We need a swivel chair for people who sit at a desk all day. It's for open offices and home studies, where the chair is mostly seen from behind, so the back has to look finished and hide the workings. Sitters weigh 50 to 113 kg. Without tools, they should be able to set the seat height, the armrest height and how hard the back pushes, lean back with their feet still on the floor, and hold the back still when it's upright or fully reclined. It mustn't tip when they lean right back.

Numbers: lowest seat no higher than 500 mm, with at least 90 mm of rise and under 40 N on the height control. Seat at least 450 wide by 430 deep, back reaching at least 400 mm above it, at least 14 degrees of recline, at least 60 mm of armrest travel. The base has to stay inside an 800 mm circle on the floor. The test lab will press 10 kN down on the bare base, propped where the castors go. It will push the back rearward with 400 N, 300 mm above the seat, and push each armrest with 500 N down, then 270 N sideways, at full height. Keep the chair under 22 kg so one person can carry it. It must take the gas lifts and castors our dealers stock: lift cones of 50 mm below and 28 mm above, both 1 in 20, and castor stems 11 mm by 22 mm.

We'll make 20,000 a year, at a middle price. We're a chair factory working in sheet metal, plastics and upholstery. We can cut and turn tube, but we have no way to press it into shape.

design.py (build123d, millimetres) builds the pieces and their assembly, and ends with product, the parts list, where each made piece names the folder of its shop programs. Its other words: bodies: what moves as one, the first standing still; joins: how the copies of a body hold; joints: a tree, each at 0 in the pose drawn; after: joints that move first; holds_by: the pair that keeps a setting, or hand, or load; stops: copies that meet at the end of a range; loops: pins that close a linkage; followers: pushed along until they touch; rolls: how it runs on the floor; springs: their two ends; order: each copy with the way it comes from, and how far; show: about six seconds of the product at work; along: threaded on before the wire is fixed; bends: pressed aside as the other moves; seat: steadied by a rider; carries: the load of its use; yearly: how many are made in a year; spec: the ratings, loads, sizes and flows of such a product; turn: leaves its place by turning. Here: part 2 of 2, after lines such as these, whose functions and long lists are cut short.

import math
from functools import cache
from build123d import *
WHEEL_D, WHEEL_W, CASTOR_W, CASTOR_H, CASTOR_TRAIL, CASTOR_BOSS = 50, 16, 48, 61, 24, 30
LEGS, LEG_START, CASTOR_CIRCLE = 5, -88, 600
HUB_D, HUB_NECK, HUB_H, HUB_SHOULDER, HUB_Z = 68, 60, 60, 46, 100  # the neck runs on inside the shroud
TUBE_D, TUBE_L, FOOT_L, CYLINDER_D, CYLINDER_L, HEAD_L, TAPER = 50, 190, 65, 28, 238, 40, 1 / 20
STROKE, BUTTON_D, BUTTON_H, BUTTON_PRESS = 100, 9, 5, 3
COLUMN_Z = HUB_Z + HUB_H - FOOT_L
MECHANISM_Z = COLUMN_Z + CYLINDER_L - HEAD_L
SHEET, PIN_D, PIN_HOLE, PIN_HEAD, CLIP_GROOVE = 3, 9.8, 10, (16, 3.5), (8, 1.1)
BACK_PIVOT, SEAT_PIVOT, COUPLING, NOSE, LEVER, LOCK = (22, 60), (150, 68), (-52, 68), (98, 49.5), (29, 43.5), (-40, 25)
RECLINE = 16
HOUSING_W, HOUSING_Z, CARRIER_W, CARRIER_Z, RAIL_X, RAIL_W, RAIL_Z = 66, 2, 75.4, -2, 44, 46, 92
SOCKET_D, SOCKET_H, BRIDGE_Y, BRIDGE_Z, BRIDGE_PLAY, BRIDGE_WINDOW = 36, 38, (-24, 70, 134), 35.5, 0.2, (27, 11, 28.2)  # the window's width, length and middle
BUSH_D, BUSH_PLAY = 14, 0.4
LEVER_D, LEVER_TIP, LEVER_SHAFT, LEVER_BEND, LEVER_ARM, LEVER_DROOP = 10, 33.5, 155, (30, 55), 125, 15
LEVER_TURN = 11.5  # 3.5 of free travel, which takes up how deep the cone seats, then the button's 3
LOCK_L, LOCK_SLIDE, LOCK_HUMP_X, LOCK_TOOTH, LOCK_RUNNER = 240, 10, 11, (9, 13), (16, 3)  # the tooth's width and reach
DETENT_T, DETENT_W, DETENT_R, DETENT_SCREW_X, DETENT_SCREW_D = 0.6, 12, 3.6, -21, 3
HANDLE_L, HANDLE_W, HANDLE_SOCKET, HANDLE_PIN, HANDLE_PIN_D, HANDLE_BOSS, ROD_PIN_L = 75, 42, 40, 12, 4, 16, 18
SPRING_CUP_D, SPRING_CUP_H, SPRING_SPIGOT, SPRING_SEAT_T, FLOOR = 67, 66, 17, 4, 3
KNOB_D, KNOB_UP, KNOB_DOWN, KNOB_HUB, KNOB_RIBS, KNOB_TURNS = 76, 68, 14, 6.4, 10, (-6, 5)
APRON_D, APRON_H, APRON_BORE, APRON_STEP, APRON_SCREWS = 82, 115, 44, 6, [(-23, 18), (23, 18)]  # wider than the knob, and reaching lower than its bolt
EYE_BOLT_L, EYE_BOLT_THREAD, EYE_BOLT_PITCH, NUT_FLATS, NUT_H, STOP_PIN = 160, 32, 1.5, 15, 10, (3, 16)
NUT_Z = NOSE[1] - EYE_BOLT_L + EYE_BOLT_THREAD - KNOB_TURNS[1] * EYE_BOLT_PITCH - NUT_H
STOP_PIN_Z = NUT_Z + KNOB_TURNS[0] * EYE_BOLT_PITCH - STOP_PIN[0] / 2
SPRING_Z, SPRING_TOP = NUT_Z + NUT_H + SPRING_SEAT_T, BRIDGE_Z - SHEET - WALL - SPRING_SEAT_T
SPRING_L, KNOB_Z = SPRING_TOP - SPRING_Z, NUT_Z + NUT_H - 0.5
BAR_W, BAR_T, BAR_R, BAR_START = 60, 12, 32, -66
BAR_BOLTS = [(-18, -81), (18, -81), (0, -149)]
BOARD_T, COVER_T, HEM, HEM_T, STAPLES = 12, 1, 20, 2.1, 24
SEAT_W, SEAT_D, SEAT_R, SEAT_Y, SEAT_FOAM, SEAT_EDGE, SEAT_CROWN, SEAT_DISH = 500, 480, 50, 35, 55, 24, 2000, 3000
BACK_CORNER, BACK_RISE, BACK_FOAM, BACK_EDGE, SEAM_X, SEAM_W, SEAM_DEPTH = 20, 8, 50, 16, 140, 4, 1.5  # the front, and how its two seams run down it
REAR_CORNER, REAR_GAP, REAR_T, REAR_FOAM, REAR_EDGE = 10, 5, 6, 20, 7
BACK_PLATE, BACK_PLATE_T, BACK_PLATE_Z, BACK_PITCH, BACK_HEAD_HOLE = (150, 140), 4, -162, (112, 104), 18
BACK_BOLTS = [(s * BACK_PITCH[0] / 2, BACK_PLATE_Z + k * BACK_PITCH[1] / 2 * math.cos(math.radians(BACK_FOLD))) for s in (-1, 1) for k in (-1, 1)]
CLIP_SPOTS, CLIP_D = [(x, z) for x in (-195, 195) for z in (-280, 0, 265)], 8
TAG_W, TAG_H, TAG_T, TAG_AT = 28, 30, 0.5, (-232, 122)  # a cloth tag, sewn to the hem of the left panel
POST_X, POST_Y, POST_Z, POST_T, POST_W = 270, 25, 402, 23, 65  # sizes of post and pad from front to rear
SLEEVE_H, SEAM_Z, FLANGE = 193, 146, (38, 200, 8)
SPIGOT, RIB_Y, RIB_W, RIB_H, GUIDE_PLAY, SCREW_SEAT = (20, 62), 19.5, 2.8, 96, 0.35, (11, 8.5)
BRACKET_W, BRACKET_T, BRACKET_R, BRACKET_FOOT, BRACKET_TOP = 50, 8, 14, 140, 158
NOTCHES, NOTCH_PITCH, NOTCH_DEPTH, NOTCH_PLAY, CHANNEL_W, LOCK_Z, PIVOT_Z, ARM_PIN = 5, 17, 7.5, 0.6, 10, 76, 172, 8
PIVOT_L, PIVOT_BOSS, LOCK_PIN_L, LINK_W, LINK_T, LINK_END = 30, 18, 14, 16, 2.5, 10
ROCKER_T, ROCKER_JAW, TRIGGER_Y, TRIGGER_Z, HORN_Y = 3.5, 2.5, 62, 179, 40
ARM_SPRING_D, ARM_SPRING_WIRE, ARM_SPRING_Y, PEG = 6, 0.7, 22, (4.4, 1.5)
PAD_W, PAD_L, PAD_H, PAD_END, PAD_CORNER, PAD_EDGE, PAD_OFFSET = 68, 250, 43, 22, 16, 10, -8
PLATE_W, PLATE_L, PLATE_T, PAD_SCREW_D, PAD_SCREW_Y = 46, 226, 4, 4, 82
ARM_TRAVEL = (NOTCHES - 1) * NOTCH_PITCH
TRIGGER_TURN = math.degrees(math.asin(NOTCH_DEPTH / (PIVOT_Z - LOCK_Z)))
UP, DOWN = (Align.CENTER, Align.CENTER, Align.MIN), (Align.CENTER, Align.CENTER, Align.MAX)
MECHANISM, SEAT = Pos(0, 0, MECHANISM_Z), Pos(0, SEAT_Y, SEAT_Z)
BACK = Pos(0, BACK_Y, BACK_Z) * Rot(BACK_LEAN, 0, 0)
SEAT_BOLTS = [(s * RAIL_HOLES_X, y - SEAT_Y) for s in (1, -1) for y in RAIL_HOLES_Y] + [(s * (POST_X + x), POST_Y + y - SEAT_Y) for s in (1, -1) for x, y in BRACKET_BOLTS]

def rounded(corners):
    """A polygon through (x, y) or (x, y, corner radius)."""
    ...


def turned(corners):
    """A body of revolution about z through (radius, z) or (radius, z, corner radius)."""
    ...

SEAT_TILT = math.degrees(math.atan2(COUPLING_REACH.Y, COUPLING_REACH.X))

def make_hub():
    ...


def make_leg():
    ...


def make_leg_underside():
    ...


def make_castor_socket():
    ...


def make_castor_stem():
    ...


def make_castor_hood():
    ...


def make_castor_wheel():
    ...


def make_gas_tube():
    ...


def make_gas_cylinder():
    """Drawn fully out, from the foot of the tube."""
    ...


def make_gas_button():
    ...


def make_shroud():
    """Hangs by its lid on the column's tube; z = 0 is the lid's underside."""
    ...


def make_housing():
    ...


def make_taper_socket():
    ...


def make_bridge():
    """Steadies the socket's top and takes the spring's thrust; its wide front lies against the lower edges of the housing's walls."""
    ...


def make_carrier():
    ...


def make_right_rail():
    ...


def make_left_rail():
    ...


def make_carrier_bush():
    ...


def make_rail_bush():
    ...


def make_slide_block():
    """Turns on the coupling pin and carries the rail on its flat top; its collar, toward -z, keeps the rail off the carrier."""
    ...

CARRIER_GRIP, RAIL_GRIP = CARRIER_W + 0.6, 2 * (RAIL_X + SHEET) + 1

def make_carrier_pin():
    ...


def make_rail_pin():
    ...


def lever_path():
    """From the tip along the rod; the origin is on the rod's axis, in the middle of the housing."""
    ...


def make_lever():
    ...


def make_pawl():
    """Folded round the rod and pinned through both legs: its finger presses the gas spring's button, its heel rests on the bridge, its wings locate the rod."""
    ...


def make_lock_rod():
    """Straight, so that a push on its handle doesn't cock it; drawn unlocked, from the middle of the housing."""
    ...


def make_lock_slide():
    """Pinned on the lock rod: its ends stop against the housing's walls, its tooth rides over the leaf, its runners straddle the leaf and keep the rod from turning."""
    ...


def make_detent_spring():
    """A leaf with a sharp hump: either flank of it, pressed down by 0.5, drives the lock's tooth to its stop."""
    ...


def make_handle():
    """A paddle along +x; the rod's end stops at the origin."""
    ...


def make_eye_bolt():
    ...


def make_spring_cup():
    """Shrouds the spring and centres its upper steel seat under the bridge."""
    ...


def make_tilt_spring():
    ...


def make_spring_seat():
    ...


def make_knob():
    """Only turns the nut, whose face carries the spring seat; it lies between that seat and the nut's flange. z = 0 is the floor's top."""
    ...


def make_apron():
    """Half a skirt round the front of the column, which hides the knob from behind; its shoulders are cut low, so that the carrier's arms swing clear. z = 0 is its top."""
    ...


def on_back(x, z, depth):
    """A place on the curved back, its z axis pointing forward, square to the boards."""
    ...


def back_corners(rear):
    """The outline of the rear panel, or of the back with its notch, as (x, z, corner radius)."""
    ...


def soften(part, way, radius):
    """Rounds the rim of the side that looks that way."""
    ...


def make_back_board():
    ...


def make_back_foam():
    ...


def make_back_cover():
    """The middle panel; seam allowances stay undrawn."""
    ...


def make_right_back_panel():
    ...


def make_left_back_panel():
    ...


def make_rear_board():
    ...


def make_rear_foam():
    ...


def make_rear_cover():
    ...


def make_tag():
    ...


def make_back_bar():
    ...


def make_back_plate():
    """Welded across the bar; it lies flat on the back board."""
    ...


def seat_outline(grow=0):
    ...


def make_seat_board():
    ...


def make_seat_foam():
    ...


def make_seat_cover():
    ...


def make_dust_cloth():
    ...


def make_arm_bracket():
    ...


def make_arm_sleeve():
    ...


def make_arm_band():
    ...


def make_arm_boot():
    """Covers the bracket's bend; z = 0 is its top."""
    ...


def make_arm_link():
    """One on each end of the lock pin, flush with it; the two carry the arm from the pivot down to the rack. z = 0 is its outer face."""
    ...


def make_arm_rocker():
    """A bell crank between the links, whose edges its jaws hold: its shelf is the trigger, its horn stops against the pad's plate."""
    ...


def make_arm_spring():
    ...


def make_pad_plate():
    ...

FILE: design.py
def make_arm_pad():
    with BuildPart() as block:
        with BuildSketch():
            with Locations((PAD_OFFSET, 0)):
                RectangleRounded(PAD_W, PAD_L, PAD_CORNER)
        extrude(amount=PAD_H + 1, taper=2)
        with BuildSketch(Plane.YZ):
            with BuildLine():
                arch = ThreePointArc((-PAD_L / 2, PAD_END), (0, PAD_H), (PAD_L / 2, PAD_END))
                Polyline(arch @ 0, (-PAD_L / 2, 0), (PAD_L / 2, 0), arch @ 1)
            make_face()
        extrude(amount=PAD_W, both=True, mode=Mode.INTERSECT)
    with BuildPart() as pad:
        add(soften(block.part, (0, 0, 1), PAD_EDGE))
        add(make_pad_plate(), mode=Mode.SUBTRACT)
        with GridLocations(0, 2 * PAD_SCREW_Y, 1, 2):
            Cylinder(PAD_SCREW_D / 2, 8, align=UP, mode=Mode.SUBTRACT)
    return pad.part


# ---------------------------------------------------------------- standard parts

def screw(d, length, head, high, edge):
    """A screw with a domed head that bears on z = 0."""
    return turned([(0, -length), (0.38 * d, -length), (d / 2, 0.12 * d - length), (d / 2, 0), (head / 2, 0), (head / 2, edge), (0.3 * head, high), (0, high)])


def sleeve_nut():
    r = ARM_PIN / 2
    with BuildPart() as nut:  # M6
        add(turned([(0, 2), (8.5, 2, 1.2), (8.5, 0), (r, 0), (r, 0.3 - PIVOT_L), (r - 0.3, -PIVOT_L), (3, -PIVOT_L), (3, -3), (0, -3)]))
        with BuildSketch(Plane.XY.offset(2)):
            RegularPolygon(2, 6, major_radius=False)
        extrude(amount=-4, mode=Mode.SUBTRACT)
    return nut.part


def flange_bolt(d, length, flats, high, flange):
    with BuildPart() as bolt:  # DIN 6921
        add(screw(d, length, flange, 2.2, 1.1))
        with BuildSketch():
            RegularPolygon(flats / 2, 6, major_radius=False)
        extrude(amount=high)
    return bolt.part


def tee_nut(d, high, flange, sheet, barrel, prong, wide):
    r = flange / 2
    with BuildPart() as nut:
        add(turned([(d / 2, sheet - high), (barrel / 2, sheet - high), (barrel / 2, 0), (r, 0), (r, sheet), (d / 2, sheet)]))
        with BuildSketch():  # four prongs are cut from the flange; sunk in the wood, they stay undrawn
            with PolarLocations(0, 4):
                Polygon((r - wide, 0), (r + 1.5, 0), (r, prong), align=None)
        extrude(amount=sheet, mode=Mode.SUBTRACT)
    return nut.part


def flange_nut():
    with BuildPart() as nut:  # DIN 6923 M10, standing on its flange
        add(turned([(0, 0), (10.9, 0), (10.9, 1.5), (NUT_FLATS / 2, 3), (0, 3)]))
        with BuildSketch():
            RegularPolygon(NUT_FLATS / 2, 6, major_radius=False)
        extrude(amount=NUT_H)
        Hole(5)
    return nut.part


def e_clip():
    with BuildPart() as clip:  # DIN 6799, size 8
        with BuildSketch():
            Circle(8)
            Circle(CLIP_GROOVE[0] / 2, mode=Mode.SUBTRACT)
            Rectangle(6.5, 8, align=(Align.CENTER, Align.MIN), mode=Mode.SUBTRACT)
        extrude(amount=1)
    return clip.part


def grooved_pin(length):
    r = ARM_PIN / 2  # its three ridges stand 0.15 proud and stay undrawn
    return turned([(0, 0), (r - 0.6, 0), (r, 0.6), (r, length - 0.6), (r - 0.6, length), (0, length)])


def spring_pin(d, length):
    r, wall = d / 2, d / 5
    with BuildPart() as part:  # ISO 8752
        add(turned([(r - wall, -length), (r - wall / 2, -length), (r, wall - length), (r, -wall), (r - wall / 2, 0), (r - wall, 0)]))
        Box(0.12 * d, r, length, align=(Align.CENTER, Align.MAX, Align.MAX), mode=Mode.SUBTRACT)
    return part.part


def panel_clip():
    fins = [point for z in range(2, 22, 2) for point in ((2.5, z - 0.4), (CLIP_D / 2 + 0.2, z - 0.4), (CLIP_D / 2 + 0.2, z), (2.5, z + 1))]
    return turned([(0, -1.5), (8, -1.5), (8, 0), (2.5, 0), *fins, (1, 23), (0, 23)])


def staple():
    with BuildPart() as part:  # type 80, 8 long
        with BuildSketch(Plane.XZ):
            with Locations((0, 0.65)):
                Rectangle(12.8, 8, align=(Align.CENTER, Align.MAX))
            Rectangle(11.5, 8, align=(Align.CENTER, Align.MAX), mode=Mode.SUBTRACT)
        extrude(amount=0.475, both=True)
    return part.part


def along_edge(shape, inset, count, phase):
    """Even steps round an outline, each as x, y and the edge's direction."""
    wire = offset(shape, -inset).face().outer_wire()
    return [(*tuple(wire @ t)[:2], math.degrees(math.atan2((wire % t).Y, (wire % t).X))) for t in ((k + phase) / count for k in range(count))]


def across(point, x=0, side=1):
    """A place in the mechanism whose z axis runs across the chair."""
    return MECHANISM * Pos(x, *point) * Rot(0, 90 * side, 0)


SPOKES = [Rot(0, 0, LEG_START + 360 * k / LEGS) for k in range(LEGS)]
STEMS = [Pos((leg * Pos(CASTOR_CIRCLE / 2, 0, CASTOR_H)).position) for leg in SPOKES]
WHEELS = [stem * Pos(CASTOR_TRAIL, s * (CASTOR_W / 2 - WHEEL_W), WHEEL_D / 2 - CASTOR_H) * Rot(-90 * s, 0, 0) for stem in STEMS for s in (1, -1)]
POSTS = [Pos(s * POST_X, POST_Y, POST_Z) for s in (1, -1)]
OUTWARD = [POSTS[0], POSTS[1] * Rot(0, 0, 180)]
ROD, LATCH, TENSION = MECHANISM * Pos(0, *LEVER), MECHANISM * Pos(0, *LOCK), MECHANISM * Pos(0, NOSE[0], 0)
GRIPS = [ROD * Rot(-LEVER_DROOP, 0, 0) * Pos(lever_path() @ 1) * Rot(0, 0, LEVER_BEND[1]), LATCH * Pos(LEVER_TIP - LOCK_L, 0) * Rot(0, 0, 180)]
PIVOTS = [at * Pos(0, -NOTCH_DEPTH, PIVOT_Z) * Rot(0, 90 * s, 0) for at, s in zip(POSTS, (1, -1))]
PINS = [(BACK_PIVOT, CARRIER_GRIP), (NOSE, CARRIER_GRIP), (SEAT_PIVOT, RAIL_GRIP), (COUPLING, RAIL_GRIP)]
SEAT_STAPLES = along_edge(seat_outline(), HEM / 2, STAPLES, 0) + along_edge(seat_outline(), HEM + 12, STAPLES // 3, 0)
SEAT_STAPLES = [(x, y, a) for x, y, a in SEAT_STAPLES if abs(y + SEAT_Y - POST_Y) > BRACKET_W / 2 + 7]  # none under the arm brackets
BACK_STAPLES = [(x, z, a) for x, z, a in along_edge(rounded(back_corners(False)), HEM - 6, STAPLES, 0.5) if abs(x) > BAR_W / 2 + 7 or z > 0]  # nor under the bar
REAR_STAPLES = along_edge(rounded(back_corners(True)), 8, STAPLES, 0.5)

if __name__ == "__main__":
    leg, underside, castor_socket = make_leg(), make_leg_underside(), make_castor_socket()
    stem, hood, wheel = make_castor_stem(), make_castor_hood(), make_castor_wheel()
    carrier_bush, rail_bush, carrier_pin, rail_pin, clip = make_carrier_bush(), make_rail_bush(), make_carrier_pin(), make_rail_pin(), e_clip()
    block, handle, seat = make_slide_block(), make_handle(), make_spring_seat()
    handle_pin, rod_pin = spring_pin(HANDLE_PIN_D, HANDLE_BOSS), spring_pin(HANDLE_PIN_D, ROD_PIN_L)
    bracket, boot, sleeve, band, rocker, link = make_arm_bracket(), make_arm_boot(), make_arm_sleeve(), make_arm_band(), make_arm_rocker(), make_arm_link()
    arm_spring, pad_plate, pad, pad_screw = make_arm_spring(), make_pad_plate(), make_arm_pad(), screw(PAD_SCREW_D, 14, 7.6, 2.2, 0.3)
    seat_nut, back_nut = tee_nut(6, 9, 19, 1.3, 7.7, 6, 4), tee_nut(8, 11, 22, 1.5, 9.8, 7, 4.5)
    rail_bolt, arm_bolt = flange_bolt(6, 16, 10, 6.6, 14.2), flange_bolt(6, 25, 10, 6.6, 14.2)
    bar_bolt, back_screw = flange_bolt(8, 16, 13, 8.1, 18), screw(8, 16, 14, 4.4, 0.7)
    push_clip, wire, flip = panel_clip(), staple(), Rot(180, 0, 0)
    apron_screw = screw(DETENT_SCREW_D, 8, 5.6, 2.4, 1.1)
    arm_pivot, pivot_screw, lock_pin = sleeve_nut(), screw(6, 12, 10.5, 3.3, 0.5), grooved_pin(LOCK_PIN_L)
    assembly = Compound(children=[
        Pos(0, 0, HUB_Z) * make_hub(),  # Hub-1
        *[at * leg for at in SPOKES],  # Leg
        *[at * underside for at in SPOKES],  # Leg underside
        *[at * castor_socket for at in STEMS],  # Castor socket
        *[at * stem for at in STEMS],  # Castor stem
        *[at * hood for at in STEMS],  # Castor hood
        *[at * wheel for at in WHEELS],  # Castor wheel
        Pos(0, 0, COLUMN_Z) * make_gas_tube(),  # Gas spring tube-1
        Pos(0, 0, COLUMN_Z - STROKE) * make_gas_cylinder(),  # Gas spring cylinder-1
        Pos(0, 0, COLUMN_Z - STROKE) * make_gas_button(),  # Gas spring button-1
        Pos(0, 0, COLUMN_Z + TUBE_L) * make_shroud(),  # Shroud-1
        MECHANISM * make_housing(),  # Housing-1
        MECHANISM * make_taper_socket(),  # Taper socket-1
        MECHANISM * Pos(0, 0, BRIDGE_Z - SHEET) * make_bridge(),  # Bridge-1
        MECHANISM * make_carrier(),  # Back carrier-1
        MECHANISM * make_right_rail(),  # Right rail-1
        MECHANISM * make_left_rail(),  # Left rail-1
        *[across(BACK_PIVOT, s * HOUSING_W / 2, s) * carrier_bush for s in (1, -1)],  # Carrier bush
        *[across(SEAT_PIVOT, s * HOUSING_W / 2, s) * rail_bush for s in (1, -1)],  # Rail bush
        *[across(COUPLING, s * (RAIL_X - BUSH_PLAY), s) * block for s in (1, -1)],  # Slide block
        *[across(at, -grip / 2) * carrier_pin for at, grip in PINS[:2]],  # Carrier pin
        *[across(at, -grip / 2) * rail_pin for at, grip in PINS[2:]],  # Rail pin
        *[across(at, grip / 2 + 0.05) * Rot(0, 0, turn) * clip for (at, grip), turn in zip(PINS, (-90, -90, 90, 90))],  # Pin clip
        ROD * Rot(-LEVER_DROOP, 0, 0) * make_lever(),  # Lever-1
        ROD * make_pawl(),  # Pawl-1
        LATCH * make_lock_rod(),  # Lock rod-1
        LATCH * Pos(-LOCK_SLIDE / 2, 0) * make_lock_slide(),  # Lock slide-1
        *[at * Pos(0, 0, ROD_PIN_L / 2) * rod_pin for at in (ROD, LATCH * Pos(-LOCK_SLIDE / 2, 0))],  # Rod pin
        *[at * handle for at in GRIPS],  # Handle
        *[at * Pos(-HANDLE_PIN, 0, HANDLE_BOSS / 2) * handle_pin for at in GRIPS],  # Handle pin
        MECHANISM * Pos(0, LOCK[0], HOUSING_Z + SHEET) * make_detent_spring(),  # Detent spring-1
        MECHANISM * Pos(DETENT_SCREW_X, LOCK[0], HOUSING_Z + SHEET + DETENT_T) * screw(DETENT_SCREW_D, 4, 5.6, 2.4, 1.1),  # Detent screw-1
        TENSION * Pos(0, 0, NOSE[1]) * make_eye_bolt(),  # Eye bolt-1

        TENSION * Pos(0, 0, BRIDGE_Z - SHEET) * make_spring_cup(),  # Spring cup-1
        TENSION * Pos(0, 0, SPRING_Z) * make_tilt_spring(),  # Tilt spring-1
        *[TENSION * Pos(0, 0, z) * seat for z in (SPRING_Z - SPRING_SEAT_T, SPRING_TOP)],  # Spring seat
        TENSION * Pos(0, 0, KNOB_Z) * make_knob(),  # Knob-1
        TENSION * Pos(0, 0, NUT_Z) * flange_nut(),  # Knob nut-1
        MECHANISM * Pos(0, 0, HOUSING_Z) * make_apron(),  # Apron-1
        *[MECHANISM * Pos(x, y, HOUSING_Z - FLOOR) * flip * apron_screw for x, y in APRON_SCREWS],  # Apron screw

        across((NOSE[0], STOP_PIN_Z), STOP_PIN[1] / 2) * spring_pin(*STOP_PIN),  # Stop pin-1
        MECHANISM * make_back_bar(),  # Back bar-1
        *[MECHANISM * Pos(x, y, CARRIER_Z) * flip * bar_bolt for x, y in BAR_BOLTS],  # Bar bolt
        BACK * on_back(0, BACK_PLATE_Z, 0) * flip * make_back_plate(),  # Back plate-1
        *[BACK * on_back(x, z, 0) * Pos(0, 0, -BACK_PLATE_T) * flip * back_screw for x, z in BACK_BOLTS],  # Back screw
        BACK * make_back_board(),  # Back board-1
        *[BACK * on_back(x, z, 0) * Pos(0, 0, BOARD_T) * back_nut for x, z in BACK_BOLTS],  # Back tee nut
        BACK * make_back_foam(),  # Back foam-1
        BACK * make_back_cover(),  # Back cover-1
        BACK * make_right_back_panel(),  # Right back panel-1
        BACK * make_left_back_panel(),  # Left back panel-1
        BACK * on_back(*TAG_AT, -HEM_T) * make_tag(),  # Tag-1
        BACK * make_rear_board(),  # Rear board-1
        BACK * make_rear_foam(),  # Rear foam-1
        BACK * make_rear_cover(),  # Rear cover-1
        *[BACK * on_back(x, z, 0) * Pos(0, 0, -REAR_GAP - REAR_T) * push_clip for x, z in CLIP_SPOTS],  # Panel clip
        SEAT * make_seat_board(),  # Seat board-1
        SEAT * make_seat_foam(),  # Seat foam-1
        SEAT * make_seat_cover(),  # Seat cover-1
        SEAT * make_dust_cloth(),  # Dust cloth-1
        *[SEAT * Pos(x, y, BOARD_T) * seat_nut for x, y in SEAT_BOLTS],  # Seat tee nut
        *[SEAT * Pos(x, y, -COVER_T - SHEET) * flip * rail_bolt for x, y in SEAT_BOLTS[:4]],  # Rail bolt
        *[SEAT * Pos(x, y, -COVER_T - BRACKET_T) * flip * arm_bolt for x, y in SEAT_BOLTS[4:]],  # Arm bolt
        *[SEAT * Pos(x, y, -COVER_T) * Rot(0, 0, a) * flip * wire for x, y, a in SEAT_STAPLES],  # Staple
        *[BACK * on_back(x, z, -HEM_T) * flip * Rot(0, 0, a) * wire for x, z, a in BACK_STAPLES],  # Staple
        *[BACK * on_back(x, z, HEM_T - REAR_GAP) * Rot(0, 0, -a) * wire for x, z, a in REAR_STAPLES],  # Staple
        *[at * bracket for at in OUTWARD],  # Arm bracket
        *[at * Pos(0, 0, -0.2) * boot for at in OUTWARD],  # Arm boot
        *[at * sleeve for at in POSTS],  # Arm sleeve
        *[at * band for at in POSTS],  # Arm band
        *[at * rocker for at in POSTS],  # Arm rocker
        *[at * Pos(s * LOCK_PIN_L / 2, -NOTCH_DEPTH, LOCK_Z) * Rot(90, -90 * s, 0) * link for at in POSTS for s in (1, -1)],  # Arm link
        *[at * Pos(0, 0, PIVOT_L / 2) * arm_pivot for at in PIVOTS],  # Arm pivot
        *[at * Pos(0, 0, -PIVOT_L / 2) * flip * pivot_screw for at in PIVOTS],  # Pivot screw
        *[at * Pos(-LOCK_PIN_L / 2, -NOTCH_DEPTH, LOCK_Z) * Rot(0, 90, 0) * lock_pin for at in POSTS],  # Lock pin
        *[at * Pos(0, ARM_SPRING_Y, TRIGGER_Z) * arm_spring for at in POSTS],  # Arm spring
        *[at * Pos(0, 0, SLEEVE_H) * pad_plate for at in OUTWARD],  # Pad plate
        *[at * Pos(0, 0, SLEEVE_H) * pad for at in OUTWARD],  # Arm pad
        *[at * Pos(0, s * PAD_SCREW_Y, SLEEVE_H - SCREW_SEAT[1]) * flip * pad_screw for at in POSTS for s in (1, -1)],  # Pad screw
    ])


def copies(name, count, first=1):
    return [f"{name}-{k}" for k in range(first, first + count)]


def put(names, way, travel):
    return {"put": names.split(", ") if isinstance(names, str) else names, "from": list(way), "travel": travel}


def each(names, places, travel, sign=1):
    """One step a copy, each coming in along the z axis of its place."""
    return [put([name], sign * Plane(at).z_dir, travel) for name, at in zip(names, places)]


def made(material, finish, *names, **more):
    return {name: {"folder": name.lower().replace(" ", "_"), "material": material, "finish": finish, **more} for name in names}


def unit(bought, material, finish, grams, **more):
    return {"bought": bought, "material": material, "finish": finish, "grams": grams, **more}


def thread(male, d, pitch, start, end):
    return [{"male": male, "d": d, "pitch": pitch, "from": [0, 0, start], "to": [0, 0, end]}]


def point(yz, x=0):
    return [x, yz[0], MECHANISM_Z + yz[1]]


def hinge(name, on, moves, at, axis, **more):
    return {"name": name, "type": "hinge", "on": on, "moves": moves, "at": list(at), "axis": axis, **more}


X, Y, Z, LEFT, REAR, BELOW = [1, 0, 0], [0, 1, 0], [0, 0, 1], [-1, 0, 0], [0, -1, 0], [0, 0, -1]
FORWARD = Plane(BACK).y_dir
CASTOR = "twin-wheel hooded chair castor 50, stem 11 x 22, 40 kg"
GAS_SPRING = "lockable chair gas spring DIN 4550, 50/28, stroke 100, 238 to 338 mm"
BLACK, POWDER, LEATHER, ZINC = "#1c1e1c plastic", "black paint", "#222a24 leather", "zinc steel"
SIDES = {1: "right", 2: "left"}
seat_staples, back_staples = copies("Staple", len(SEAT_STAPLES)), copies("Staple", len(BACK_STAPLES), len(SEAT_STAPLES) + 1)
rear_staples = copies("Staple", STAPLES, len(SEAT_STAPLES) + len(BACK_STAPLES) + 1)
back_places, clip_places = [BACK * on_back(x, z, 0) for x, z in BACK_BOLTS], [BACK * on_back(x, z, 0) for x, z in CLIP_SPOTS]

product = {
    "name": "Mid-back executive swivel chair",
    "yearly": 20000,
    "pieces": {
        **made("mild steel S235", "chrome", "Hub"),
        **made("structural steel S355", "chrome", "Leg", "Leg underside"),  # all S355 sheet is of the cold-forming grade S355MC
        **made("cold-heading steel C10C", "chrome", "Castor socket"),
        **made("structural steel S355", POWDER, "Housing", "Back carrier", "Right rail", "Left rail", "Bridge", "Back bar", "Back plate", "Arm bracket"),
        **made("mild steel S235", POWDER, "Taper socket"),
        **made("structural steel S355", ZINC, "Pawl", "Pad plate", "Arm link"),
        **made("steel C45", ZINC, "Lever", "Lock rod", "Spring seat"),
        **made("phosphor bronze", "bronze", "Carrier bush"),
        **made("bolt steel 23MnB4", ZINC, "Carrier pin", "Rail pin"),
        **made("spring steel", "blackened steel", "Tilt spring", "Arm spring"),
        **made("spring steel", "blackened steel", "Detent spring", flexible=True),
        **made("PP", BLACK, "Shroud", "Apron", "Handle", "Spring cup", "Arm boot"),
        **made("PP-GF30", BLACK, "Arm sleeve", "Knob"),
        **made("PA6-GF30", BLACK, "Arm rocker"),
        **made("acetal (POM)", BLACK, "Rail bush", "Slide block", "Lock slide"),
        **made("ABS", "chrome", "Arm band"),
        **made("plywood", "plywood", "Seat board", "Back board", "Rear board"),
        **made("foam", "#e6dcb4 foam", "Seat foam", "Back foam", "Rear foam"),  # polyurethane of 40 kg/m3
        **made("foam", BLACK, "Arm pad"),  # self-skinning polyurethane of 350 kg/m3
        **made("leather", LEATHER, "Seat cover", "Back cover", "Right back panel", "Left back panel", "Rear cover", flexible=True),  # artificial leather
        **made("fabric", "black fabric", "Dust cloth"),
        **made("fabric", "#d8cfc0 fabric", "Tag"),
        "Castor stem": unit(CASTOR, "zinc steel", ZINC, 28),
        "Castor hood": unit(CASTOR, "pa6", BLACK, 32),
        "Castor wheel": unit(CASTOR, "pa6", "#2b2d2b plastic", 17),
        "Gas spring tube": unit(GAS_SPRING, "steel, painted", "black", 432),
        "Gas spring cylinder": unit(GAS_SPRING, "steel, painted", "black", 502),
        "Gas spring button": unit(GAS_SPRING, "zinc steel", ZINC, 6),
        "Eye bolt": unit("eye bolt DIN 444 B M10 x 160, with a 3 mm pin hole", "zinc steel", ZINC, 111, threads=thread(True, 10, EYE_BOLT_PITCH, -EYE_BOLT_L, EYE_BOLT_THREAD - EYE_BOLT_L)),
        "Knob nut": unit("flange nut M10, smooth, class 8, zinc plated, DIN 6923", "steel, class 8", ZINC, 13, threads=thread(False, 10, EYE_BOLT_PITCH, 0, NUT_H)),
        "Handle pin": unit("slotted spring pin ISO 8752 4 x 16, heavy duty, 11.24 kN", "spring steel", "oiled spring steel", 0.9),
        "Rod pin": unit("slotted spring pin ISO 8752 4 x 18, heavy duty, 11.24 kN", "spring steel", "oiled spring steel", 1),
        "Stop pin": unit("slotted spring pin ISO 8752 3 x 16, heavy duty, 6.32 kN", "spring steel", "oiled spring steel", 0.5),
        "Arm pivot": unit("sleeve nut M6 x 30, flat head 17, hexagon socket 4, steel", "mild steel S235", "blackened steel", 10.2, threads=thread(False, 6, 1, -PIVOT_L, -3)),
        "Lock pin": unit("grooved pin ISO 8740 8 x 14", "zinc steel", ZINC, 5.4),
        # every bolt and screw below goes in with thread-locking compound
        "Rail bolt": unit("hex flange bolt M6 x 16, class 8.8, zinc plated, DIN 6921", "steel, class 8.8", ZINC, 8.2, threads=thread(True, 6, 1, -2, -16)),
        "Arm bolt": unit("hex flange bolt M6 x 25, class 8.8, zinc plated, DIN 6921", "steel, class 8.8", ZINC, 9.8, threads=thread(True, 6, 1, -2, -25)),
        "Bar bolt": unit("hex flange bolt M8 x 16, class 8.8, zinc plated, DIN 6921", "steel, class 8.8", ZINC, 15.9, threads=thread(True, 8, 1.25, -2.5, -16)),
        "Seat tee nut": unit("tee nut M6 x 9, four prongs, steel", "mild steel", ZINC, 3.8, threads=thread(False, 6, 1, -7.7, 1.3)),
        "Back tee nut": unit("tee nut M8 x 11, four prongs, steel", "mild steel", ZINC, 6.1, threads=thread(False, 8, 1.25, -9.5, 1.5)),
        "Staple": unit("staple 80/8, crown 12.8 x leg 8, upholstery", "zinc steel", ZINC, 0.13),
        "Panel clip": unit("fir-tree panel clip for an 8 mm hole, 23 long", "pa6", BLACK, 1.2, flexible=True),
        "Back screw": {"bought": "ISO7380 M8x16"},
        "Pad screw": {"bought": "ISO7380 M4x14", "finish": "blackened steel"},
        "Pivot screw": {"bought": "ISO7380 M6x12", "finish": "blackened steel"},
        "Detent screw": {"bought": "ISO7045 M3x4"},
        "Apron screw": {"bought": "ISO7045 M3x8"},
        "Pin clip": {"bought": "DIN6799 8"},
    },
    "bodies": {
        "base": ["Hub-1", *copies("Leg", LEGS), *copies("Leg underside", LEGS), *copies("Castor socket", LEGS), *copies("Castor stem", LEGS), "Gas spring tube-1", "Shroud-1"],
        **{f"castor {k}": [f"Castor hood-{k}"] for k in range(1, LEGS + 1)},
        **{f"wheel {k}": [f"Castor wheel-{k}"] for k in range(1, 2 * LEGS + 1)},
        "housing": ["Gas spring cylinder-1", "Taper socket-1", "Housing-1", "Bridge-1", *copies("Carrier bush", 2), *copies("Rail bush", 2),
                    "Detent spring-1", "Detent screw-1", "Spring cup-1", "Spring seat-2", "Tilt spring-1", "Apron-1", *copies("Apron screw", 2)],
        "button": ["Gas spring button-1"],
        "lever": ["Lever-1", "Handle-1", "Handle pin-1", "Pawl-1", "Rod pin-1"],
        "lock": ["Lock rod-1", "Handle-2", "Handle pin-2", "Lock slide-1", "Rod pin-2"],
        "back": ["Back carrier-1", *copies("Carrier pin", 2), "Rail pin-2", "Pin clip-1", "Pin clip-2", "Pin clip-4", "Back bar-1", "Back plate-1",
                 *copies("Bar bolt", 3), *copies("Back screw", 4), *copies("Back tee nut", 4), *copies("Panel clip", len(CLIP_SPOTS)),
                 "Back board-1", "Back foam-1", "Back cover-1", "Right back panel-1", "Left back panel-1", "Tag-1", "Rear board-1", "Rear foam-1", "Rear cover-1", *back_staples, *rear_staples],
        "seat": ["Seat board-1", "Seat foam-1", "Seat cover-1", "Dust cloth-1", "Right rail-1", "Left rail-1", "Rail pin-1", "Pin clip-3", *seat_staples,
                 *copies("Seat tee nut", len(SEAT_BOLTS)), *copies("Rail bolt", 4), *copies("Arm bolt", 6), *copies("Arm bracket", 2), *copies("Arm boot", 2)],
        "slide blocks": copies("Slide block", 2),
        "eye bolt": ["Eye bolt-1", "Stop pin-1"],
        "knob": ["Knob-1", "Knob nut-1", "Spring seat-1"],  # the seat rises with the nut but doesn't turn
        **{f"{side} arm": [f"{name}-{k}" for name in ("Arm sleeve", "Arm band", "Arm pivot", "Pivot screw", "Arm spring", "Pad plate", "Arm pad")] + copies("Pad screw", 2, 2 * k - 1) for k, side in SIDES.items()},
        **{f"{side} rocker": [f"Arm rocker-{k}", *copies("Arm link", 2, 2 * k - 1), f"Lock pin-{k}"] for k, side in SIDES.items()},
    },
    "joins": [
        *[[f"Leg underside-{k}", f"Leg-{k}", "weld"] for k in range(1, LEGS + 1)],  # two butt seams, polished flush
        *[[f"{shell}-{k}", other, "weld"] for k in range(1, LEGS + 1) for shell in ("Leg", "Leg underside") for other in ("Hub-1", f"Castor socket-{k}")],  # MIG fillets
        *[[f"Castor stem-{k}", f"Castor socket-{k}", "press"] for k in range(1, LEGS + 1)],  # by its sprung grip ring
        ["Taper socket-1", "Housing-1", "weld"], ["Bridge-1", "Housing-1", "weld"], ["Bridge-1", "Taper socket-1", "weld"], ["Back plate-1", "Back bar-1", "weld"],  # MIG fillets
        ["Gas spring tube-1", "Hub-1", "press"], ["Gas spring cylinder-1", "Taper socket-1", "press"],  # self-holding cones
        ["Shroud-1", "Gas spring tube-1", "rests"],
        *[[f"{name}-{k}", rod, "press"] for k, rod in ((1, "Lever-1"), (2, "Lock rod-1")) for name in ("Handle", "Handle pin", "Rod pin")],
        ["Rod pin-1", "Pawl-1", "press"], ["Rod pin-2", "Lock slide-1", "press"], ["Knob nut-1", "Knob-1", "press"], ["Stop pin-1", "Eye bolt-1", "press"],
        *[[c, "Housing-1", "press"] for name in ("Carrier bush", "Rail bush") for c in copies(name, 2)],
        *[[f"{name} foam-1", f"{name} board-1", "glue"] for name in ("Seat", "Back", "Rear")],
        ["Right back panel-1", "Back cover-1", "sew"], ["Left back panel-1", "Back cover-1", "sew"], ["Tag-1", "Left back panel-1", "sew"],
        *[[c, board, "press"] for c in copies("Panel clip", len(CLIP_SPOTS)) for board in ("Rear board-1", "Back board-1")],  # by their barbs
        *[[f"{a}-{k}", f"{b}-{k}", how] for k in SIDES for a, b, how in (
            ("Arm boot", "Arm bracket", "press"), ("Arm band", "Arm sleeve", "snap"), ("Arm pad", "Pad plate", "overmould"))],
        *[[f"Lock pin-{k}", link, "press"] for k in SIDES for link in copies("Arm link", 2, 2 * k - 1)],
    ],
    "joints": [  # all pins, rods and threads of the mechanism are greased
        *[hinge(f"castor {k}", "base", f"castor {k}", at.position, Z) for k, at in enumerate(STEMS, 1)],
        *[hinge(f"wheel {k}", f"castor {(k + 1) // 2}", f"wheel {k}", at.position, Y) for k, at in enumerate(WHEELS, 1)],
        {"name": "column", "type": "turn-slide", "on": "base", "moves": "housing", "at": [0, 0, COLUMN_Z + TUBE_L], "axis": Z,
         "range": {"slide": [0, STROKE], "turn": [-180, 180]}, "holds_by": ["Gas spring cylinder-1", "Gas spring tube-1"],
         "after": {"lever": LEVER_TURN}},  # only the slide needs the lever, and the swivel is endless
        {"name": "button", "type": "slide", "on": "housing", "moves": "button", "at": [0, 0, COLUMN_Z + CYLINDER_L], "axis": Z, "range": [-BUTTON_PRESS, 0]},
        hinge("lever", "housing", "lever", point(LEVER), X, range=[0, LEVER_TURN], holds_by="hand"),  # let go, it falls back on its heel
        {"name": "lock", "type": "slide", "on": "housing", "moves": "lock", "at": point(LOCK), "axis": X, "range": [0, LOCK_SLIDE], "holds_by": ["Detent spring-1", "Lock slide-1"]},
        hinge("recline", "housing", "back", point(BACK_PIVOT), X, range=[0, RECLINE]),
        hinge("seat tilt", "housing", "seat", point(SEAT_PIVOT), X, range=[0, SEAT_TILT]),
        {"name": "slide blocks", "type": "slide", "on": "seat", "moves": "slide blocks", "at": point(COUPLING), "axis": Y, "range": [-1.5, 1.5]},
        hinge("eye bolt", "back", "eye bolt", point(NOSE), X),
        {"name": "knob", "type": "screw", "on": "eye bolt", "moves": "knob", "at": point((NOSE[0], SPRING_Z)), "axis": Z, "pitch": EYE_BOLT_PITCH,
         "range": [360 * turns for turns in KNOB_TURNS]},  # from the stop pin to the thread's end
        *[joint for (k, side), at in zip(SIDES.items(), POSTS) for joint in (
            {"name": f"{side} arm", "type": "slide", "on": "seat", "moves": f"{side} arm", "at": list(at.position), "axis": Z, "range": [0, ARM_TRAVEL],
             "after": {f"{side} trigger": TRIGGER_TURN}, "holds_by": [f"Lock pin-{k}", f"Arm bracket-{k}"]},
            hinge(f"{side} trigger", f"{side} arm", f"{side} rocker", at.position + (0, -NOTCH_DEPTH, PIVOT_Z), X, range=[0, TRIGGER_TURN]))],
    ],
    "loops": [
        {"between": ["slide blocks", "back"], "at": point(COUPLING), "axis": X},
        {"between": ["eye bolt", "housing"], "type": "slot", "at": point((NOSE[0], SPRING_TOP + SPRING_SEAT_T / 2)), "axis": X, "along": Z},
    ],
    "followers": [{"joint": "button", "between": ["Gas spring button-1", "Pawl-1"], "toward": 1}],
    "stops": [
        *[{"joint": "recline", "at": at, "between": ["Carrier pin-2", "Housing-1"]} for at in (0, RECLINE)],
        *[{"joint": "lock", "at": at, "between": ["Lock slide-1", "Housing-1"]} for at in (0, LOCK_SLIDE)],
        {"joint": "knob", "at": 360 * KNOB_TURNS[0], "between": ["Knob nut-1", "Stop pin-1"]},
        {"joint": "lever", "at": 0, "between": ["Pawl-1", "Bridge-1"]},
        {"joint": "lever", "at": LEVER_TURN, "between": ["Pawl-1", "Gas spring button-1"]},
        *[{"joint": f"{side} arm", "at": at, "between": [f"Lock pin-{k}", f"Arm bracket-{k}"]} for k, side in SIDES.items() for at in (0, ARM_TRAVEL)],
        *[{"joint": f"{side} trigger", "at": at, "between": [f"{a}-{k}", f"{b}-{k}"]} for k, side in SIDES.items()
          for at, a, b in ((0, "Lock pin", "Arm bracket"), (TRIGGER_TURN, "Arm rocker", "Pad plate"))],
    ],
    "bends": [["Detent spring-1", "Lock slide-1"]],
    "springs": [
        {"copy": "Tilt spring-1", "from": ["housing", point((NOSE[0], SPRING_TOP))], "to": ["knob", point((NOSE[0], SPRING_Z))]},
        *[{"copy": f"Arm spring-{k}", "from": [f"{side} arm", list(at.position + (0, ARM_SPRING_Y, SLEEVE_H))],
           "to": [f"{side} rocker", list(at.position + (0, ARM_SPRING_Y, TRIGGER_Z))]} for (k, side), at in zip(SIDES.items(), POSTS)],
    ],
    "rolls": {"along": X, "wheels": [[f"wheel {k}", f"Castor wheel-{k}"] for k in range(1, 2 * LEGS + 1)]},
    "order": [
        *[{"group": f"leg {k}", "steps": [{"put": [f"Leg-{k}"]}, put(f"Castor socket-{k}", BELOW, 30), put(f"Leg underside-{k}", BELOW, 70)]} for k in range(1, LEGS + 1)],
        {"put": ["Hub-1"]},
        *[put(f"@leg {k}", Plane(at).x_dir, 40) for k, at in enumerate(SPOKES, 1)],

        *[put([f"Castor stem-{k}", f"Castor hood-{k}", *copies("Castor wheel", 2, 2 * k - 1)], BELOW, 40) for k in range(1, LEGS + 1)],
        put("Gas spring tube-1, Gas spring cylinder-1, Gas spring button-1", Z, 90),
        put("Shroud-1", Z, 200),
        {"group": "seat", "steps": [
            {"put": ["Seat board-1"]}, put(copies("Seat tee nut", len(SEAT_BOLTS)), Z, 20), put("Seat foam-1", Z, 30), put("Seat cover-1", Z, 100),
            put("Dust cloth-1", BELOW, 20), put(seat_staples, BELOW, 20)]},
        {"group": "rear panel", "steps": [
            {"put": ["Rear board-1"]}, *each(copies("Panel clip", len(CLIP_SPOTS)), clip_places, 30, -1), put("Rear foam-1", -FORWARD, 70), put("Rear cover-1", -FORWARD, 100),
            *each(rear_staples, [BACK * on_back(x, z, 0) for x, z, _ in REAR_STAPLES], 20)]},
        {"group": "back cover", "steps": [{"put": ["Back cover-1"]}, put("Right back panel-1", X, 20), put("Left back panel-1", LEFT, 20), put("Tag-1", -FORWARD, 20)]},
        {"group": "back bar", "steps": [{"put": ["Back bar-1"]}, put("Back plate-1", Plane(back_places[0]).z_dir, 20)]},
        {"group": "back", "steps": [
            {"put": ["Back board-1"]}, *each(copies("Back tee nut", 4), back_places, 20), put("Back foam-1", FORWARD, 70), put("@back cover", FORWARD, 140),
            *each(back_staples, [BACK * on_back(x, z, 0) for x, z, _ in BACK_STAPLES], 20, -1),
            put("@back bar", REAR, 280), *each(copies("Back screw", 4), back_places, 30, -1), put("@rear panel", -FORWARD, 90)]},

        *[step for (k, side), pivot in zip(SIDES.items(), PIVOTS) for step in (
            {"group": f"{side} pad", "steps": [{"put": [f"Pad plate-{k}"]}, put(f"Arm pad-{k}", Z, 20)]},
            {"group": f"{side} sleeve", "steps": [{"put": [f"Arm sleeve-{k}"]}, put(f"Arm band-{k}", BELOW, 20)]},
            {"group": f"{side} arm", "steps": [
                {"put": [f"Arm bracket-{k}"]}, put(f"Arm boot-{k}", Z, 200), put(f"Lock pin-{k}", X, 20), put(f"Arm link-{2 * k - 1}", X, 10), put(f"Arm link-{2 * k}", LEFT, 10),
                put(f"@{side} sleeve", Z, 190), put(f"Arm rocker-{k}", Z, 40), put(f"Arm pivot-{k}", Plane(pivot).z_dir, 35), put(f"Pivot screw-{k}", -Plane(pivot).z_dir, 15),
                put(f"Arm spring-{k}", Z, 20), put(f"@{side} pad", Z, 20), put(copies("Pad screw", 2, 2 * k - 1), BELOW, 15)]})],
        *[{"group": name.lower(), "steps": [{"put": [f"{name}-1"]}, put(f"Handle-{k}", Plane(at).x_dir, 50), put(f"Handle pin-{k}", Plane(at).z_dir, 20)]}
          for k, name, at in zip(SIDES, ("Lever", "Lock rod"), GRIPS)],
        {"group": "knob", "steps": [{"put": ["Knob-1"]}, put("Knob nut-1", BELOW, 35), put("Spring seat-1", Z, 75)]},
        {"group": "chair top", "steps": [
            {"put": ["Housing-1"]}, put("Bridge-1", Y, 200), put("Taper socket-1", Z, 90), put("Detent spring-1", Z, 80), put("Detent screw-1", Z, 80), put("Lock slide-1", Z, 80),
            put("Carrier bush-1, Rail bush-1", X, 10), put("Carrier bush-2, Rail bush-2", LEFT, 10), put("Back carrier-1", REAR, 180),
            put("Pawl-1", Z, 60), put("@lever", X, 90), put("@lock rod", LEFT, 90), put(copies("Rod pin", 2), Z, 70),
            put("Eye bolt-1", Z, 200), put(copies("Carrier pin", 2), LEFT, 90), put(copies("Pin clip", 2), Z, 20),
            put("Slide block-1", X, 20), put("Slide block-2", LEFT, 20), put("Right rail-1", X, 20), put("Left rail-1", LEFT, 20),
            put(copies("Rail pin", 2), LEFT, 110), put(copies("Pin clip", 2, 3), BELOW, 20),
            put("Spring cup-1", BELOW, 150), put("Spring seat-2", BELOW, 150), put("Tilt spring-1", BELOW, 150), put("@knob", BELOW, 110), put("Stop pin-1", X, 45),
            put("Apron-1", BELOW, 130), put(copies("Apron screw", 2), BELOW, 130),
            put("@seat", Z, 30), put(copies("Rail bolt", 4), BELOW, 25),
            put("@right arm", X, 150), put("@left arm", LEFT, 150), put(copies("Arm bolt", 6), BELOW, 30),
            put("@back", REAR, 120), put(copies("Bar bolt", 3), BELOW, 25)]},
        put("@chair top", Z, 170),
    ],
    "show": [
        {"move": {"lever": LEVER_TURN}, "seconds": 0.3},
        {"move": {"column.slide": STROKE}, "seconds": 0.9},
        {"move": {"lever": 0}, "seconds": 0.2},
        {"move": {"column.turn": 110, "roll": -200}, "seconds": 1.3},
        {"move": {"recline": RECLINE}, "seconds": 1},
        {"move": {"recline": 0}, "seconds": 0.7},
        {"move": {"right trigger": TRIGGER_TURN, "left trigger": TRIGGER_TURN}, "seconds": 0.2},
        {"move": {"right arm": ARM_TRAVEL, "left arm": ARM_TRAVEL}, "seconds": 0.8},
        {"move": {"right trigger": 0, "left trigger": 0}, "seconds": 0.2},
        {"move": {"lock": LOCK_SLIDE, "column.turn": 180}, "seconds": 0.8},
    ],
    "carries": [{"on": ["Seat cover-1"], "newtons": 1110}],
    "spec": {
        "size": [640, 640, 920],
        "grams": 22000,
        "work": [{"drive": "lever", "by": "finger", "out": "button", "travel": BUTTON_PRESS, "newtons": 120}],
        "loads": [
            {"on": "Back cover-1", "newtons": 400, "way": REAR, "at": list((BACK * on_back(0, 150, BOARD_T + BACK_FOAM)).position)},
            {"on": "Arm pad-1", "newtons": 500, "way": BELOW, "at": [POST_X, POST_Y, POST_Z + SLEEVE_H + PAD_H]},
            {"on": "Arm pad-1", "newtons": 270, "way": X, "at": [POST_X, POST_Y, POST_Z + SLEEVE_H + PAD_H / 2]},
            {"on": "Arm pad-1", "newtons": 300, "way": BELOW, "at": [POST_X, POST_Y + 0.4 * PAD_L, POST_Z + SLEEVE_H + PAD_END]},
            {"on": "Handle-1", "newtons": 100, "way": BELOW, "at": list(GRIPS[0].position)},
        ],
    },
}
